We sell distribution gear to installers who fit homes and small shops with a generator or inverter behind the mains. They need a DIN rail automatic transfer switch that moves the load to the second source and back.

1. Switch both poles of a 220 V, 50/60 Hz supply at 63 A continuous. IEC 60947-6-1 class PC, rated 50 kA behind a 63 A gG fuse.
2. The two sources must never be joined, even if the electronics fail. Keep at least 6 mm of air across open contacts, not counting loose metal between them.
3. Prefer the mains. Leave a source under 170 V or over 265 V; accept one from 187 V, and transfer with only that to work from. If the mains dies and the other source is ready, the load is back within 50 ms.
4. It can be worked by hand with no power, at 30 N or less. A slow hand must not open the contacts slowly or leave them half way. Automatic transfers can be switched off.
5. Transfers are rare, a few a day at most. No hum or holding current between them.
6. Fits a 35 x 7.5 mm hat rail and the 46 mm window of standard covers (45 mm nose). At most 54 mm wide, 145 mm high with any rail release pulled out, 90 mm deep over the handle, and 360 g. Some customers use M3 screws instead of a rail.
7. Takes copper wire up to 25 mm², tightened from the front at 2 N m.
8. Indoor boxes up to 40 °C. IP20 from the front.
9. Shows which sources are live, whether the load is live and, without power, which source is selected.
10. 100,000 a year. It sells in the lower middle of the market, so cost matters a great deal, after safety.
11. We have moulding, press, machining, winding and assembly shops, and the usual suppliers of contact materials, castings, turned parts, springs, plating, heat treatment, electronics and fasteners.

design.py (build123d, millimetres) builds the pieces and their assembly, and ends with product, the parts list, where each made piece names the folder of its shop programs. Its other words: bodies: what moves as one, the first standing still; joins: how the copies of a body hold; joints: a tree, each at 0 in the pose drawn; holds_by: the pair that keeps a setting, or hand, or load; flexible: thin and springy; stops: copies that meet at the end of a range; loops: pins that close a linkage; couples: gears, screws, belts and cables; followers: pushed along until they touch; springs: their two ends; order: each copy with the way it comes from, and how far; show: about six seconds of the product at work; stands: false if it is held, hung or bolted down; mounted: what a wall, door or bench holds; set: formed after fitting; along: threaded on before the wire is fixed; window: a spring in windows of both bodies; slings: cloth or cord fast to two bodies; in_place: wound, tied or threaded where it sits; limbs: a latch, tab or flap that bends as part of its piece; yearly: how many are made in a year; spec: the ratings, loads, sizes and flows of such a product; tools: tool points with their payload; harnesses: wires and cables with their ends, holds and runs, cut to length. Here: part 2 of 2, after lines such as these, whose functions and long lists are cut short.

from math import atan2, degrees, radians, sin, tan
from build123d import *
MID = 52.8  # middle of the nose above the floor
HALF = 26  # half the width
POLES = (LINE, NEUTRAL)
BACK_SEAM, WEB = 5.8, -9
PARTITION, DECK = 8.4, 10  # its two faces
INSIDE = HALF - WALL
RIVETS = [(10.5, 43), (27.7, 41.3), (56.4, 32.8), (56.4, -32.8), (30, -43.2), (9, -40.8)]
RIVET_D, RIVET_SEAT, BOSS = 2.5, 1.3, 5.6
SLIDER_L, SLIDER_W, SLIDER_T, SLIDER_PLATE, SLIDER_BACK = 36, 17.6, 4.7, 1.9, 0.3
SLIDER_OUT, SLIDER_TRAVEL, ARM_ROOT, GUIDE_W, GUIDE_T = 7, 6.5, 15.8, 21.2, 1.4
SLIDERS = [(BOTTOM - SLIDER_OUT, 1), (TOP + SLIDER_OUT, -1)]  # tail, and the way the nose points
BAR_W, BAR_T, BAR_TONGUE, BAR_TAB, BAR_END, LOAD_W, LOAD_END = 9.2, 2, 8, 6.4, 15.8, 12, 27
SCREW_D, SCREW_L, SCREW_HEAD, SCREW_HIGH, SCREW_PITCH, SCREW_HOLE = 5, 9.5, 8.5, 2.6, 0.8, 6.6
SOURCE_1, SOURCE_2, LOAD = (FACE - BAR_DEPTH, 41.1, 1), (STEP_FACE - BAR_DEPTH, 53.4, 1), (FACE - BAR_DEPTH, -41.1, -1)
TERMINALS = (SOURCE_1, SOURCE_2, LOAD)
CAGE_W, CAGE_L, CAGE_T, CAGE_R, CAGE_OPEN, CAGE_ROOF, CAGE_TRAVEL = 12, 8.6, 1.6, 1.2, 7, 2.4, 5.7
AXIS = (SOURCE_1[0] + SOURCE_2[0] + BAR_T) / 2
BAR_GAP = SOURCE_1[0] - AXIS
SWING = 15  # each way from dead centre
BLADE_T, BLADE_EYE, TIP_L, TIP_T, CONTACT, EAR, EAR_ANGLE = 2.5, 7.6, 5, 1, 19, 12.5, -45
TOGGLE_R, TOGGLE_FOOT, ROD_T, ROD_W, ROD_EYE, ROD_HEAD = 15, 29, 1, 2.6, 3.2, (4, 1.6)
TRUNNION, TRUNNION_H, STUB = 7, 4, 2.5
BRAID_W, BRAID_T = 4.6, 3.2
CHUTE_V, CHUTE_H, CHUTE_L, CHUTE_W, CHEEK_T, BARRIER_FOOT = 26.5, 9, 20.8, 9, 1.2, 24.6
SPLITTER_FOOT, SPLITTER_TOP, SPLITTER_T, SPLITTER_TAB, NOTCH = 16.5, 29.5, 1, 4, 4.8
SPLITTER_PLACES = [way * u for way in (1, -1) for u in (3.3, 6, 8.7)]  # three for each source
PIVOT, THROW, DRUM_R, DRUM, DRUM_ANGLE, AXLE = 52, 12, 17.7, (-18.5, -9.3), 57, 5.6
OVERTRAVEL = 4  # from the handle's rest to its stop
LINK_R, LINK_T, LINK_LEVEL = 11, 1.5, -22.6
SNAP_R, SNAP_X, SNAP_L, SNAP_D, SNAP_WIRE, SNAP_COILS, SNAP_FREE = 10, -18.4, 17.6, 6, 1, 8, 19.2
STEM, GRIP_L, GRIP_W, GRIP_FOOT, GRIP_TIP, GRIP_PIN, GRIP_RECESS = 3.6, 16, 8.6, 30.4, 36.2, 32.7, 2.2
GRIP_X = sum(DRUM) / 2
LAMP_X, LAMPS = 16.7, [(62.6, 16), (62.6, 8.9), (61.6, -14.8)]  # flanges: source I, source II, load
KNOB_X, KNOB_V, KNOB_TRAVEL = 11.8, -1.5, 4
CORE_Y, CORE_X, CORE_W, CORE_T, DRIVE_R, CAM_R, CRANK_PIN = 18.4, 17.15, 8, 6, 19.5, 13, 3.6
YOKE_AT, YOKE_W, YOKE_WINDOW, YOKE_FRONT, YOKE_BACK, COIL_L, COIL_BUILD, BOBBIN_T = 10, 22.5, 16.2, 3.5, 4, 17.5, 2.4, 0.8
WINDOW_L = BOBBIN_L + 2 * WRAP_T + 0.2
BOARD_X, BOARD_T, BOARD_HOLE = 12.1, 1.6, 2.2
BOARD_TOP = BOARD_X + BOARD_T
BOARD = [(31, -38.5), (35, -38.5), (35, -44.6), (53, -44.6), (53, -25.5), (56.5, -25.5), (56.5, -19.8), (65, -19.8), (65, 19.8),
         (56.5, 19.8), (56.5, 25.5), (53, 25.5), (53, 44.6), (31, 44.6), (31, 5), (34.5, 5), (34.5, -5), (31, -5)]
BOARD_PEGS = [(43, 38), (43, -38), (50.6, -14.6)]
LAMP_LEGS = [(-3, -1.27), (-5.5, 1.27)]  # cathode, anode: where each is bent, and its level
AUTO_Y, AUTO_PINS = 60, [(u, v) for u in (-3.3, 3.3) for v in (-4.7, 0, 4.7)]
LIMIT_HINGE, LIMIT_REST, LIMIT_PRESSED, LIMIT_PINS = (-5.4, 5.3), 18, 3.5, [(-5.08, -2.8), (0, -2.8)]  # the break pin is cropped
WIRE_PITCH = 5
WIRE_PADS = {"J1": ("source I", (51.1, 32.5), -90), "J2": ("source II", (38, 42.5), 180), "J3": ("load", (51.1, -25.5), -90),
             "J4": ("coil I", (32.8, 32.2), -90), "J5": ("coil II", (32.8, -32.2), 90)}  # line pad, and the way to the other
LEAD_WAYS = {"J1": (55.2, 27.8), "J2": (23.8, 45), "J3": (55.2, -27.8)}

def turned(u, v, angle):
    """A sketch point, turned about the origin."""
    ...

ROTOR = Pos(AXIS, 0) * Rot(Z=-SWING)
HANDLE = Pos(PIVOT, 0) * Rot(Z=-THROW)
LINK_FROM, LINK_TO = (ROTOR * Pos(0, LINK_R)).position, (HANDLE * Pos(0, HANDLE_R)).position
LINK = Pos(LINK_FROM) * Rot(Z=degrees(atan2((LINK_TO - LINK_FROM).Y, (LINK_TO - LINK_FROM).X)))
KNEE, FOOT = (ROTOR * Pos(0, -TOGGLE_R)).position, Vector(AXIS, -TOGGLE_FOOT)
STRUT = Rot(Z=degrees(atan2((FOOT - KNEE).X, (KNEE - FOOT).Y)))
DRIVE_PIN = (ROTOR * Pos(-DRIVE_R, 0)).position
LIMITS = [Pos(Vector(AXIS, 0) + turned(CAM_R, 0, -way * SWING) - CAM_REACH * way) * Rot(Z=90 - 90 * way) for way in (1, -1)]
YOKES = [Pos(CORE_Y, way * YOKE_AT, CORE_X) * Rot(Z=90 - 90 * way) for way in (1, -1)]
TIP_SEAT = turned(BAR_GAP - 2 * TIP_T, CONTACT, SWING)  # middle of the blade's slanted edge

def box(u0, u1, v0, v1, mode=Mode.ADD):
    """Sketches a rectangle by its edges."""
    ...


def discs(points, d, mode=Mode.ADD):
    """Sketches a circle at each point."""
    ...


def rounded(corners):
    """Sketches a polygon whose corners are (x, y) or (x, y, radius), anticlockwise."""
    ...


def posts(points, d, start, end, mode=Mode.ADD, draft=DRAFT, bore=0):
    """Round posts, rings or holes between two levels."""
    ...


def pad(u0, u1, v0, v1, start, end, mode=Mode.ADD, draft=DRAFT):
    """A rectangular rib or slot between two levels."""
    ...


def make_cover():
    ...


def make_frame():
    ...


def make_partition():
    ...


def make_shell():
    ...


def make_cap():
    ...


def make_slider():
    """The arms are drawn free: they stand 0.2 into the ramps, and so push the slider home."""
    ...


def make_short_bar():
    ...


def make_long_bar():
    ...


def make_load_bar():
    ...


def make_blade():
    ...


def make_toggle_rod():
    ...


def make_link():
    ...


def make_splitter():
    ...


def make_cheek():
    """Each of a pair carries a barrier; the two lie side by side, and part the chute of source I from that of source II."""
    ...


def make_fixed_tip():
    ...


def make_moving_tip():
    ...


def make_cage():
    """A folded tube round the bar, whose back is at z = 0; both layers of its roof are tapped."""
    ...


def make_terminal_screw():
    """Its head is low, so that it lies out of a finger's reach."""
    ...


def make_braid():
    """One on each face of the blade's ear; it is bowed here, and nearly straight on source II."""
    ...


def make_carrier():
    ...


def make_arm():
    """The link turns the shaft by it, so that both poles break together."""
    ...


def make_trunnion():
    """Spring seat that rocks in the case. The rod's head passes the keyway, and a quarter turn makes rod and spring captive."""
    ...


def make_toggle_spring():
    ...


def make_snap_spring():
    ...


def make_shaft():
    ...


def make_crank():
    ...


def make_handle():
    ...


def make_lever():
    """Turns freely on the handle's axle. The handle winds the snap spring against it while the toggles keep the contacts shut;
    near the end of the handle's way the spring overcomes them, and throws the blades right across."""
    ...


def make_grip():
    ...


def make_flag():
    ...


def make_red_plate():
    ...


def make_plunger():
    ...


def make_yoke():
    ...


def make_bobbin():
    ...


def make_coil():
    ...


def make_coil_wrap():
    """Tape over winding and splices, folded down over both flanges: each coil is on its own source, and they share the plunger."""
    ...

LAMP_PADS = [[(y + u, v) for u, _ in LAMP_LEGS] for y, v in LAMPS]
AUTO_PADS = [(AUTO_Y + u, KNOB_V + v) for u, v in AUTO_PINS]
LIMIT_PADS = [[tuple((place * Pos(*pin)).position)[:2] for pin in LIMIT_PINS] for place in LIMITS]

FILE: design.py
def make_board():
    with BuildPart() as board:
        with BuildSketch():
            rounded([(*corner, 1) for corner in BOARD])
            discs(BOARD_PEGS, BOARD_HOLE, Mode.SUBTRACT)
            discs(sum(LAMP_PADS + LIMIT_PADS, AUTO_PADS), 0.9, Mode.SUBTRACT)
        extrude(amount=BOARD_T)
    return board.part


def make_lamp():
    """A 5 mm LED that points along x, with its legs bent down to the board."""
    with BuildPart() as lamp:
        with BuildSketch():
            rounded([(0, 0), (8.6, 0), (8.6, 2.5, 2.4), (1, 2.5), (1, 2.9), (0, 2.9)])
        revolve(axis=Axis.X)
        for u, level in LAMP_LEGS:
            pad(u, 0, -0.25, 0.25, level - 0.25, level + 0.25, draft=0)
            posts([(u, 0)], 0.8, level + 0.25, BOARD_X - LAMP_X - 0.8, draft=0)
    return lamp.part


def make_auto_switch():
    with BuildPart() as body:
        pad(-4.5, 4.5, -6.35, 6.35, 0, 6.9, draft=0)
        pad(3, 4.5, -2 - KNOB_TRAVEL / 2, 2 + KNOB_TRAVEL / 2, 1.9, 5, Mode.SUBTRACT, 0)
        posts(AUTO_PINS, 0.8, 0, -BOARD_T - 0.8, draft=0)
    return body.part


def make_auto_lever():
    with BuildPart() as lever:
        pad(3.05, 8, -2, 2, 1.95, 4.95, draft=0)
    return lever.part


def make_knob():
    """Sits on the switch's lever and shuts the slot from behind; drawn facing +z, with y across the case."""
    lever = BOARD_TOP + 3.45 - KNOB_X
    with BuildPart() as knob:
        with BuildSketch():
            box(-6, 6, -1.6, 1.8)
            box(-3.2, 3.2, 0, lever + 2.7)
        extrude(amount=1.2)
        pad(-3.2, 3.2, lever - 2.7, lever + 2.7, 0, -2.8, draft=0)
        pad(-1.95, 1.95, lever - 1.45, lever + 1.45, 0, -2.8, Mode.SUBTRACT, 0)
        pad(-1.6, 1.6, -1.6, 1.6, 1.2, 5)
    return knob.part


def make_limit_switch():
    with BuildPart() as case:
        pad(-6.4, 6.4, -1.5, 4.9, 0, 5.8, draft=0)
        for level in (0, 4.6):
            pad(-6.4, -4.4, 4.9, 6.2, level, level + 1.2, draft=0)
        posts([LIMIT_HINGE], 0.6, 0, 5.8, Mode.SUBTRACT, 0)
        for u, v in LIMIT_PINS:
            pad(u - 0.25, u + 0.25, v, -1.5, 2.5, 3.3, draft=0)
        posts(LIMIT_PINS, 0.8, 3.3, -BOARD_T - 0.8, draft=0)
    return case.part


def make_limit_lever():  # it only tells the controller where the blades stand, and needs no setting
    with BuildPart() as lever:
        pad(0, 10.8, -0.15, 0.15, 1.25, 4.55, draft=0)
        posts([(0, 0)], 0.55, 0.1, 5.7, draft=0)
    return lever.part


def tubular_rivet(d, grip):
    """As set, with a rolled rim at each end."""
    with BuildPart() as rivet:
        with BuildSketch(Plane.XZ):
            box(d / 2 - 0.3, d / 2, -grip / 2, grip / 2)
            for way in (1, -1):
                box(d / 2 - 0.3, 0.76 * d, way * grip / 2, way * (grip / 2 + 0.3))
        revolve(axis=Axis.Z)
    return rivet.part


def make_rivet():
    return tubular_rivet(RIVET_D, 2 * (HALF - RIVET_SEAT))


def make_grip_pin():
    return tubular_rivet(2, GRIP_L - 2 * GRIP_RECESS)


SIDE = Pos(Z=MID) * Plane.YZ.location  # stands the flat drawing up
FORWARD = Plane(origin=(0, 0, 0), x_dir=(0, 0, -1), z_dir=(1, 0, 0)).location  # z to the front, y up
UPWARD = Rot(X=-90)  # z up


def at(u, v, level):
    """A point of the flat drawing in the product."""
    return [level, u, MID + v]


def on(level, place=Location()):
    return SIDE * Pos(Z=level) * place


TERMINAL_PLACES = [(pole, *terminal) for pole in POLES for terminal in TERMINALS]
SLIDER_PLACES = [on(0, Pos(SLIDER_BACK, tail) * Rot(X=90 - 90 * up) * FORWARD) for tail, up in SLIDERS]

if __name__ == "__main__":
    short_bar, long_bar, load_bar, cage, screw = make_short_bar(), make_long_bar(), make_load_bar(), make_cage(), make_terminal_screw()
    carrier, blade, braid, fixed_tip, moving_tip = make_carrier(), make_blade(), make_braid(), make_fixed_tip(), make_moving_tip()
    rod, spring, trunnion, splitter, cheek = make_toggle_rod(), make_toggle_spring(), make_trunnion(), make_splitter(), make_cheek()
    yoke, bobbin, coil, wrap = make_yoke(), make_bobbin(), make_coil(), make_coil_wrap()
    slider, rivet, lamp, limit_switch, limit_lever = make_slider(), make_rivet(), make_lamp(), make_limit_switch(), make_limit_lever()
    in_window = Pos(0, YOKE_FRONT + WINDOW_L / 2) * UPWARD
    faces = [Rot(Y=90 - 90 * way) for way in (1, -1)]  # toward source I, toward source II
    assembly = Compound(children=[
        SIDE * make_frame(),  # Frame-1
        SIDE * make_cover(),  # Cover-1
        SIDE * make_partition(),  # Partition-1
        SIDE * make_shell(),  # Shell-1
        SIDE * make_cap(),  # Cap-1
        *[on(0, Pos(u, v)) * rivet for u, v in RIVETS],  # Rivet
        *[place * slider for place in SLIDER_PLACES],  # Slider
        *[on(pole, Pos(SOURCE_1[0], 0) * FORWARD) * short_bar for pole in POLES],  # Short bar
        *[on(pole, Pos(LOAD[0], 0) * Rot(X=180) * FORWARD) * load_bar for pole in POLES],  # Load bar
        *[on(pole, Pos(SOURCE_2[0], 0) * FORWARD) * long_bar for pole in POLES],  # Long bar
        *[on(pole, Pos(bar, v) * FORWARD) * cage for pole, bar, v, _ in TERMINAL_PLACES],  # Cage
        *[on(pole, Pos(bar + BAR_T + SCREW_L, v) * FORWARD) * screw for pole, bar, v, _ in TERMINAL_PLACES],  # Terminal screw
        *[on(pole, Pos(AXIS, CONTACT) * face * Pos(BAR_GAP, 0) * Rot(Y=180) * FORWARD) * fixed_tip for pole in POLES for face in faces],  # Fixed tip
        *[on(pole, ROTOR * face * Pos(TIP_SEAT) * Rot(Z=SWING) * FORWARD) * moving_tip for pole in POLES for face in faces],  # Moving tip
        *[on(pole - BLADE_T / 2, ROTOR) * blade for pole in POLES],  # Blade
        *[on(pole + way * (BLADE_T + BRAID_W) / 2) * braid for pole in POLES for way in (1, -1)],  # Braid
        *[on(pole, ROTOR * face) * carrier for pole, face in zip(POLES, faces)],  # Carrier
        *[on(pole - ROD_T / 2, Pos(KNEE) * STRUT) * rod for pole in POLES],  # Toggle rod
        *[on(pole, Pos(FOOT) * STRUT * Pos(0, TRUNNION_H / 2) * UPWARD) * spring for pole in POLES],  # Toggle spring
        *[on(pole, Pos(FOOT) * STRUT * UPWARD) * trunnion for pole in POLES],  # Trunnion
        *[on(pole, Pos(AXIS + u - SPLITTER_T / 2, 0) * FORWARD) * splitter for pole in POLES for u in SPLITTER_PLACES],  # Splitter
        *[on(pole, Pos(AXIS, CHUTE_V) * face * Pos(Z=CHUTE_W / 2)) * cheek for pole in POLES for face in faces],  # Cheek
        on(0.2 - INSIDE, ROTOR) * make_shaft(),  # Shaft-1
        on(0, ROTOR) * make_crank(),  # Crank-1
        on(0, ROTOR) * make_arm(),  # Arm-1
        on(0, HANDLE) * make_handle(),  # Handle-1
        on(0, HANDLE) * make_lever(),  # Lever-1
        on(SNAP_X, HANDLE * Pos(SNAP_R, -SNAP_L / 2) * UPWARD) * make_snap_spring(),  # Snap spring-1
        on(GRIP_X, HANDLE) * make_grip(),  # Grip-1
        on(GRIP_X, HANDLE * Pos(GRIP_PIN, 0)) * make_grip_pin(),  # Grip rivet-1
        on(LINK_LEVEL - LINK_T, LINK) * make_link(),  # Link-1
        on(0, HANDLE) * make_flag(),  # Flag-1
        on(0, Pos(PIVOT, 0)) * make_red_plate(),  # Red plate-1
        on(CORE_X, Pos(CORE_Y, DRIVE_PIN.Y)) * make_plunger(),  # Plunger-1
        *[SIDE * place * yoke for place in YOKES],  # Yoke
        *[SIDE * place * in_window * bobbin for place in YOKES],  # Bobbin
        *[SIDE * place * in_window * coil for place in YOKES],  # Coil
        *[SIDE * place * in_window * wrap for place in YOKES],  # Coil wrap
        on(BOARD_X) * make_board(),  # Control board-1
        *[on(LAMP_X, Pos(*LAMPS[i])) * lamp for i in (0, 2)],  # Green LED
        on(LAMP_X, Pos(*LAMPS[1])) * lamp,  # Red LED-1
        on(BOARD_TOP, Pos(AUTO_Y, KNOB_V)) * make_auto_switch(),  # Auto switch-1
        on(BOARD_TOP, Pos(AUTO_Y, KNOB_V + KNOB_TRAVEL / 2)) * make_auto_lever(),  # Auto switch lever-1
        on(KNOB_X, Pos(AUTO_Y + 8, KNOB_V + KNOB_TRAVEL / 2) * Plane.YZ.location) * make_knob(),  # Knob-1
        *[on(BOARD_TOP, place) * limit_switch for place in LIMITS],  # Limit switch
        *[on(BOARD_TOP, place * Pos(*LIMIT_HINGE) * Rot(Z=lift)) * limit_lever for place, lift in zip(LIMITS, (LIMIT_PRESSED, LIMIT_REST))],  # Limit switch lever
    ])


def made(name, material, finish):
    return {name: {"folder": name.lower().replace(" ", "_"), "material": material, "finish": finish}}


def put(copies, way, travel=25):
    return {"put": copies.split(", "), "from": way, "travel": travel}


X, Y, Z = [1, 0, 0], [0, 1, 0], [0, 0, 1]
LEFT, BACK, DOWN = [-1, 0, 0], [0, -1, 0], [0, 0, -1]
CASE, STIFF, PALE = "PA6 V0", "PBT-GF30 V0", "#e6e6e2 plastic"
AUTO_UNIT = "slide switch DPDT, side lever, 4 mm travel, poles 6.6 apart, 500 V"
LIMIT_UNIT = "ultraminiature microswitch with lever, 13 x 6, 0.1 A gold contacts, angled PCB pins"
LEAD = "AWG26 PTFE 600 V"
TURNS = 360 * CAGE_TRAVEL / SCREW_PITCH
ARMS = [(n, side, way) for n in (1, 2) for side, way in (("left", 1), ("right", -1))]


def pole_steps(n, way):
    """Builds the terminals, contacts and chute of pole n, and lays them in the frame; the chute goes in astride the blade."""
    def terminal(k, out):
        return [put(f"Cage-{3 * n - k}", out, 20), put(f"Terminal screw-{3 * n - k}", Y)]
    strut, inward = list((SIDE * STRUT * Pos(0, -1)).position - SIDE.position), [-x for x in way]
    return [
        {"group": f"source I {n}", "steps": [{"put": [f"Short bar-{n}"]}, put(f"Fixed tip-{2 * n - 1}", BACK), *terminal(2, Z)]},
        {"group": f"source II {n}", "steps": [{"put": [f"Long bar-{n}"]}, put(f"Fixed tip-{2 * n}", Y), *terminal(1, Z)]},
        {"group": f"toggle {n}", "steps": [
            {"put": [f"Toggle rod-{n}"]}, put(f"Toggle spring-{n}", strut),
            {**put(f"Trunnion-{n}", strut), "turn": {"at": at(FOOT.X, FOOT.Y, POLES[n - 1]), "axis": strut, "angle": 90}}]},
        {"group": f"contact {n}", "steps": [
            {"put": [f"Blade-{n}"]}, put(f"Moving tip-{2 * n - 1}", Y), put(f"Moving tip-{2 * n}", BACK), put(f"Braid-{2 * n - 1}", X),
            put(f"Braid-{2 * n}", LEFT), put(f"Load bar-{n}", BACK, 8), put(f"Carrier-{n}", way), put(f"@toggle {n}", inward), *terminal(0, DOWN)]},
        {"group": f"chute {n}", "steps": [
            {"put": [f"Cheek-{2 * n}"]}, put(", ".join(splitters(n)), X), put(f"Cheek-{2 * n - 1}", X)]},
        put(f"@source I {n}", way), put(f"@source II {n}", way), put(f"@contact {n}, @chute {n}", way, 40)]


def splitters(n):
    return [f"Splitter-{len(SPLITTER_PLACES) * n - i}" for i in range(len(SPLITTER_PLACES))]


def sense_wires(ref, suffix, bar, terminal, height, lengths, onward):
    """A pair of leads, welded to two bars on the bench, threaded through web and partition, and soldered to the open face of the board."""
    (u, v), (line, neutral) = LEAD_WAYS[ref], ("L" + suffix, "N" + suffix)
    ends = {net: {"on": f"{bar}-{n}", "by": "weld", "at": at(terminal[0] + BAR_T, height, pole), "out": Y, "after": f"{bar}-{n}"}
            for n, net, pole in zip((1, 2), (line, neutral), POLES)}
    return {"name": WIRE_PADS[ref][0], "after": "@chute 2",
            "ends": {"board": {"board": "Control board-1", "ref": ref, "out": X, "after": "@control"}, **ends},
            "holds": {"fork": {"at": at(u, v, PARTITION - 1.5), "along": X}},
            "runs": [["board", lengths[0], *onward, at(u, v, DECK + 1), "fork"], ["fork", lengths[1], at(u, v, WEB - 1), line], ["fork", lengths[2], neutral]],
            "wires": [[line, "board.1", f"{line}.1", f"{LEAD} brown", 0.1], [neutral, "board.2", f"{neutral}.1", f"{LEAD} blue", 0.1]]}


def coil_leads(n, ref, way):
    v = WIRE_PADS[ref][1][1] - way * WIRE_PITCH / 2
    coil = {"on": f"Coil-{n}", "by": "lead", "at": at(CORE_Y + 7.7, v, CORE_X + 4.2), "out": Y, "row": [0, 0, -way], "pitch": 3}
    return {"name": WIRE_PADS[ref][0], "after": "@control", "ends": {"board": {"board": "Control board-1", "ref": ref, "out": X}, "coil": coil},
            "runs": [["board", 14, "coil"]],
            "wires": [[f"{net}{n}", f"board.{pin}", f"coil.{pin}", f"{LEAD} red", 0.1] for pin, net in ((1, "FEED"), (2, "COIL"))]}


product = {
    "name": "DIN rail automatic transfer switch, 2 poles, 63 A",
    "yearly": 100000,
    "pieces": {
        **made("Frame", CASE, PALE), **made("Cover", CASE, PALE), **made("Partition", CASE, PALE), **made("Shell", CASE, PALE),
        **made("Cap", "PC V0", PALE), **made("Slider", "acetal (POM)", "#fbe400 plastic"),
        **made("Short bar", "copper ETP", "copper"), **made("Long bar", "copper ETP", "copper"), **made("Load bar", "copper ETP", "copper"),
        **made("Blade", "copper ETP", "copper"), **made("Terminal screw", "bolt steel 23MnB4", "zinc steel"),
        **made("Fixed tip", "silver contact AgSnO2", "silver"), **made("Moving tip", "silver contact AgSnO2", "silver"),
        **made("Cage", "steel DC01", "zinc steel"), **made("Toggle rod", "steel DC01", "zinc steel"),
        **made("Splitter", "steel DC01", "nickel"), **made("Cheek", STIFF, "#a02a2a plastic"),
        **made("Toggle spring", "spring steel", "steel"), **made("Snap spring", "spring steel", "steel"), **made("Trunnion", CASE, "white plastic"),
        **made("Carrier", STIFF, "black plastic"), **made("Crank", STIFF, "black plastic"), **made("Shaft", "steel C45", "steel"),
        **made("Arm", STIFF, "black plastic"), **made("Link", STIFF, "black plastic"), **made("Lever", STIFF, "black plastic"),
        **made("Handle", CASE, PALE), **made("Grip", CASE, "#a2a2a2 plastic"), **made("Knob", CASE, "black plastic"),
        **made("Flag", CASE, "#35b060 plastic"), **made("Red plate", CASE, "#d01820 plastic"),
        **made("Plunger", "electrical steel M400-50A", "steel"), **made("Yoke", "electrical steel M400-50A", "steel"),
        **made("Bobbin", STIFF, "white plastic"), **made("Coil", "copper winding", "copper"), **made("Control board", "FR4", "green"),
        "Coil wrap": {"bought": "polyester insulating tape 0.05 x 24, four turns", "material": "polyester film", "finish": "yellow plastic", "grams": 0.3, "flexible": True},
        "Rivet": {"bought": "tubular rivet 2.5 x 0.3 x 51, DIN 7340, brass", "material": "brass", "finish": "brass", "grams": 0.9, "set": True},
        "Grip rivet": {"bought": "tubular rivet 2 x 0.3 x 13, DIN 7340, brass", "material": "brass", "finish": "brass", "grams": 0.2, "set": True},
        "Braid": {"bought": "flexible copper braid 8 mm2, 37 long", "material": "braided copper webbing", "finish": "copper", "grams": 2.7},
        "Green LED": {"bought": "LED 5 mm green, low current, legs bent", "material": "epoxy", "finish": "#14522c plastic", "grams": 0.3},
        "Red LED": {"bought": "LED 5 mm red, low current, legs bent", "material": "epoxy", "finish": "#8c1414 plastic", "grams": 0.3},
        "Auto switch": {"bought": AUTO_UNIT, "material": "pbt", "finish": "black plastic", "grams": 1.8},
        "Auto switch lever": {"bought": AUTO_UNIT, "material": "pom", "finish": "black plastic", "grams": 0.1},
        "Limit switch": {"bought": LIMIT_UNIT, "material": "pbt", "finish": "black plastic", "grams": 0.5},
        "Limit switch lever": {"bought": LIMIT_UNIT, "material": "stainless steel 301", "finish": "stainless steel", "grams": 0.1},
    },
    "bodies": {
        "case": [],
        "rotor": ["Shaft-1", "Crank-1", "Arm-1", "Carrier-1", "Carrier-2", "Blade-1", "Blade-2", *[f"Moving tip-{n}" for n in range(1, 5)]],
        "handle": ["Handle-1", "Grip-1", "Grip rivet-1", "Flag-1"], "lever": ["Lever-1"], "link": ["Link-1"], "plunger": ["Plunger-1"],
        "knob": ["Auto switch lever-1", "Knob-1"],
        **{f"{body} {n}": [f"{piece}-{n}"] for n in (1, 2)
           for body, piece in (("rod", "Toggle rod"), ("trunnion", "Trunnion"), ("limit", "Limit switch lever"), ("slider", "Slider"))},
        **{f"{body} {n}": [f"{piece}-{n}"] for n in range(1, 7) for body, piece in (("screw", "Terminal screw"), ("cage", "Cage"))},
    },
    "joins": [
        *[[f"Moving tip-{n}", f"Blade-{(n + 1) // 2}", "braze"] for n in range(1, 5)],
        *[[f"Braid-{n}", f"{piece}-{(n + 1) // 2}", "weld"] for n in range(1, 5) for piece in ("Blade", "Load bar")],  # resistance welds
        *[join for n in (1, 2) for join in (
            [f"Fixed tip-{2 * n - 1}", f"Short bar-{n}", "braze"], [f"Fixed tip-{2 * n}", f"Long bar-{n}", "braze"],
            [f"Blade-{n}", f"Carrier-{n}", "press"], [f"Yoke-{n}", "Partition-1", "press"],
            [f"Coil-{n}", f"Bobbin-{n}", "linked"], [f"Coil wrap-{n}", f"Bobbin-{n}", "linked"])],
        *[[splitter, f"Cheek-{2 * n - k}", "press"] for n in (1, 2) for splitter in splitters(n) for k in (0, 1)],
        *[[part, "Control board-1", "solder"] for part in ("Green LED-1", "Green LED-2", "Red LED-1", "Auto switch-1", "Limit switch-1", "Limit switch-2")],
        # Every pressed piece is also keyed and shut in by its neighbours, so none hangs on friction alone.
        ["Crank-1", "Shaft-1", "press"], ["Arm-1", "Shaft-1", "press"], ["Flag-1", "Handle-1", "press"],
        ["Red plate-1", "Partition-1", "press"], ["Knob-1", "Auto switch lever-1", "press"],
        *[["Cap-1", layer, "snap"] for layer in ("Cover-1", "Frame-1", "Shell-1")], ["Grip rivet-1", "Grip-1", "stake"],
        *[[f"Rivet-{n}", layer, "stake"] for n in range(1, 7) for layer in ("Cover-1", "Shell-1")],
    ],
    "joints": [
        {"name": "handle", "type": "hinge", "on": "case", "moves": "handle", "at": at(PIVOT, 0, GRIP_X), "axis": X,
         "range": [-OVERTRAVEL, 2 * THROW + OVERTRAVEL], "holds_by": ["Snap spring-1", "Handle-1"]},
        {"name": "rotor", "type": "hinge", "on": "case", "moves": "rotor", "at": at(AXIS, 0, WEB), "axis": X, "range": [0, 2 * SWING],
         "holds_by": ["Toggle rod-1", "Carrier-1"]},
        {"name": "lever", "type": "hinge", "on": "case", "moves": "lever", "at": at(PIVOT, 0, SNAP_X - 2), "axis": X},
        {"name": "link", "type": "hinge", "on": "lever", "moves": "link", "at": at(LINK_TO.X, LINK_TO.Y, LINK_LEVEL), "axis": X},
        {"name": "plunger", "type": "slide", "on": "case", "moves": "plunger", "at": at(CORE_Y, 0, CORE_X), "axis": DOWN},
        {"name": "auto", "type": "slide", "on": "case", "moves": "knob", "at": at(AUTO_Y + 4, KNOB_V, LAMP_X), "axis": DOWN,
         "range": [0, KNOB_TRAVEL], "holds_by": ["Auto switch lever-1", "Auto switch-1"]},
        *[joint for n, pole in enumerate(POLES, 1) for joint in (
            {"name": f"trunnion {n}", "type": "hinge", "on": "case", "moves": f"trunnion {n}", "at": at(FOOT.X, FOOT.Y, pole), "axis": X},
            {"name": f"rod {n}", "type": "slide", "on": f"trunnion {n}", "moves": f"rod {n}", "at": at(FOOT.X, FOOT.Y, pole),
             "axis": [0, *list((KNEE - FOOT).normalized())[:2]]})],
        *[{"name": f"limit {n}", "type": "hinge", "on": "case", "moves": f"limit {n}", "axis": X, "range": [0.5 - lift, LIMIT_REST - lift],
           "at": list(on(BOARD_TOP + 2.9, place * Pos(*LIMIT_HINGE)).position)} for n, place, lift in zip((1, 2), LIMITS, (LIMIT_PRESSED, LIMIT_REST))],
        *[{"name": f"slider {n}", "type": "slide", "on": "case", "moves": f"slider {n}", "at": at(3, tail + up * 20, 0), "axis": [0, 0, -up],
           "range": [0, SLIDER_TRAVEL], "holds_by": [f"Slider-{n}", "Frame-1"]} for n, (tail, up) in enumerate(SLIDERS, 1)],
        *[joint for n, (pole, bar, v, _) in enumerate(TERMINAL_PLACES, 1) for joint in (
            {"name": f"screw {n}", "type": "hinge", "on": "case", "moves": f"screw {n}", "at": at(bar + 8, v, pole), "axis": BACK, "range": [0, TURNS]},
            {"name": f"cage {n}", "type": "slide", "on": "case", "moves": f"cage {n}", "at": at(bar, v, pole), "axis": Y})],
    ],
    "loops": [
        {"between": ["link", "rotor"], "at": at(LINK_FROM.X, LINK_FROM.Y, LINK_LEVEL), "axis": X},
        {"between": ["plunger", "rotor"], "type": "slot", "at": at(DRIVE_PIN.X, DRIVE_PIN.Y, CORE_X), "axis": X, "along": Y},
        *[{"between": [f"rod {n}", "rotor"], "at": at(KNEE.X, KNEE.Y, pole), "axis": X} for n, pole in enumerate(POLES, 1)],
    ],
    "couples": [{"follows": f"cage {n}", "drive": f"screw {n}", "ratio": SCREW_PITCH / 360, "between": [f"Cage-{n}", f"Terminal screw-{n}"]}
                for n in range(1, 7)],
    "stops": [
        *[{"joint": "handle", "at": end, "between": ["Handle-1", "Frame-1"]} for end in (-OVERTRAVEL, 2 * THROW + OVERTRAVEL)],
        *[{"joint": "rotor", "at": end, "between": [f"Moving tip-{n}", f"Fixed tip-{n}"]} for n, end in ((1, 0), (2, 2 * SWING))],
        *[{"joint": "auto", "at": end, "between": ["Auto switch lever-1", "Auto switch-1"]} for end in (0, KNOB_TRAVEL)],
        *[{"joint": f"slider {n}", "at": end, "between": [f"Slider-{n}", "Frame-1"]} for n in (1, 2) for end in (0, SLIDER_TRAVEL)],
    ],
    "limbs": [{"name": f"{side} arm {n}", "of": f"Slider-{n}",
               "box": [[min(way * 5.8, way * 11.5), ARM_ROOT + 0.2, -0.1], [max(way * 5.8, way * 11.5), 28.98, SLIDER_PLATE + 0.1]],
               "at": list((SLIDER_PLACES[n - 1] * Pos(way * 7.4, ARM_ROOT + 0.2, 1)).position), "axis": [0, way, 0], "range": [0, 7.5]}
              for n, side, way in ARMS],
    "followers": [
        *[{"joint": f"limit {n}", "between": [f"Limit switch lever-{n}", "Crank-1"], "toward": 1} for n in (1, 2)],
        *[{"joint": f"{side} arm {n}", "between": [f"{side} arm {n}", "Frame-1" if (way > 0) == (n == 1) else "Shell-1"], "toward": -1} for n, side, way in ARMS],
    ],
    "springs": [
        *[{"copy": f"Toggle spring-{n}", "from": [f"trunnion {n}", list(on(pole, Pos(FOOT) * STRUT * Pos(0, TRUNNION_H / 2)).position)],
           "to": [f"rod {n}", list(on(pole, Pos(KNEE) * STRUT * Pos(0, -ROD_EYE)).position)]} for n, pole in enumerate(POLES, 1)],
        {"copy": "Snap spring-1", "window": True, **{end: [body, list(on(SNAP_X, HANDLE * Pos(SNAP_R, way * SNAP_L / 2)).position)]
                                                     for end, body, way in (("from", "handle", -1), ("to", "lever", 1))}},
    ],
    "slings": [[f"Braid-{n}", "case", "rotor"] for n in range(1, 5)],  # slack shunts that carry current, not weight
    "harnesses": [
        # The amps are those without end; source and coil leads also take one half wave of 10 A peak in a transfer.
        sense_wires("J1", "1", "Short bar", SOURCE_1, LEAD_WAYS["J1"][1], (23, 33, 14), [at(53, 27.8, 19)]),
        sense_wires("J3", "", "Load bar", LOAD, -LOAD_END - 2, (23, 33, 14), [at(53, -27.8, 19)]),
        sense_wires("J2", "2", "Long bar", SOURCE_2, 44.5, (27, 29, 8), [at(30, 45, 19)]),
        coil_leads(1, "J4", 1), coil_leads(2, "J5", -1),
    ],
    "order": [
        {"put": ["Frame-1"]}, *pole_steps(1, LEFT),
        {"group": "handle", "steps": [{"put": ["Handle-1"]}, put("Snap spring-1", LEFT), put("Lever-1", LEFT)]}, put("@handle", LEFT),
        {"group": "shaft", "steps": [{"put": ["Shaft-1"]}, put("Arm-1", LEFT)]}, put("@shaft", LEFT, 50), put("Link-1", LEFT), put("Cover-1", LEFT),
        *pole_steps(2, X), put("Flag-1", X), put("Slider-1, Slider-2", X),
        {"group": "partition", "steps": [{"put": ["Partition-1"]}, put("Red plate-1", LEFT)]}, put("@partition", X),
        *[{"group": f"magnet {n}", "steps": [
            {"group": f"coil {n}", "steps": [{"put": [f"Bobbin-{n}"]}, *[{"put": [f"{piece}-{n}"], "in_place": "wound"} for piece in ("Coil", "Coil wrap")]]},
            {"put": [f"Yoke-{n}"]}, put(f"@coil {n}", X)]} for n in (1, 2)],
        {"group": "drive", "steps": [{"put": ["Plunger-1"]}, put("@magnet 1", Z, 30), put("@magnet 2", DOWN, 30)]}, put("@drive", X),
        {"group": "control", "steps": [
            {"put": ["Control board-1"]}, put("Green LED-1, Green LED-2, Red LED-1", X), put("Auto switch-1, Auto switch lever-1", X),
            *[put(f"Limit switch-{n}, Limit switch lever-{n}", X) for n in (1, 2)], put("Knob-1", Y)]},
        put("@control", X), put("Crank-1", X), put("Shell-1", X, 30), put(", ".join(f"Rivet-{n}" for n in range(1, 7)), X, 55),
        put("Cap-1", Y), put("Grip-1", [0, *list(turned(1, 0, -THROW))[:2]], 10), put("Grip rivet-1", LEFT, 15),
    ],
    "show": [
        {"move": {"slider 1": SLIDER_TRAVEL}, "seconds": 0.8}, {"move": {"slider 1": 0}, "seconds": 0.6},
        {"move": {f"screw {n}": 720 for n in range(1, 7)}, "seconds": 1.2}, {"light": True, "seconds": 0.6},
        # In auto the coils throw the rotor, and the handle follows; by hand, the handle winds the spring before the rotor snaps over.
        {"move": {"rotor": 2 * SWING, "handle": 2 * THROW}, "seconds": 0.5}, {"move": {"rotor": 0, "handle": 0}, "seconds": 0.5},
        {"move": {"auto": KNOB_TRAVEL}, "seconds": 0.6},
        {"move": {"handle": 2 * THROW - 5}, "seconds": 0.8}, {"move": {"rotor": 2 * SWING, "handle": 2 * THROW}, "seconds": 0.2},
        {"move": {"handle": 5}, "seconds": 0.8}, {"move": {"rotor": 0, "handle": 0}, "seconds": 0.2},
    ],
    "stands": False, "mounted": ["Frame-1", "Cover-1", "Shell-1"],
    # IP20 is for the front; the wire mouths are open from above and below.
    "spec": {"volts": 220, "amps": 63, "hz": 50, "ka": 50, "watts_lost": 5, "ip": 20, "grams": 320, "mates": [["Frame-1", "DIN foot"]],
             "swap": {"pull": Y, "grip": "Cap-1", "release": "slider 1", "live": False, "tools": True}},
}
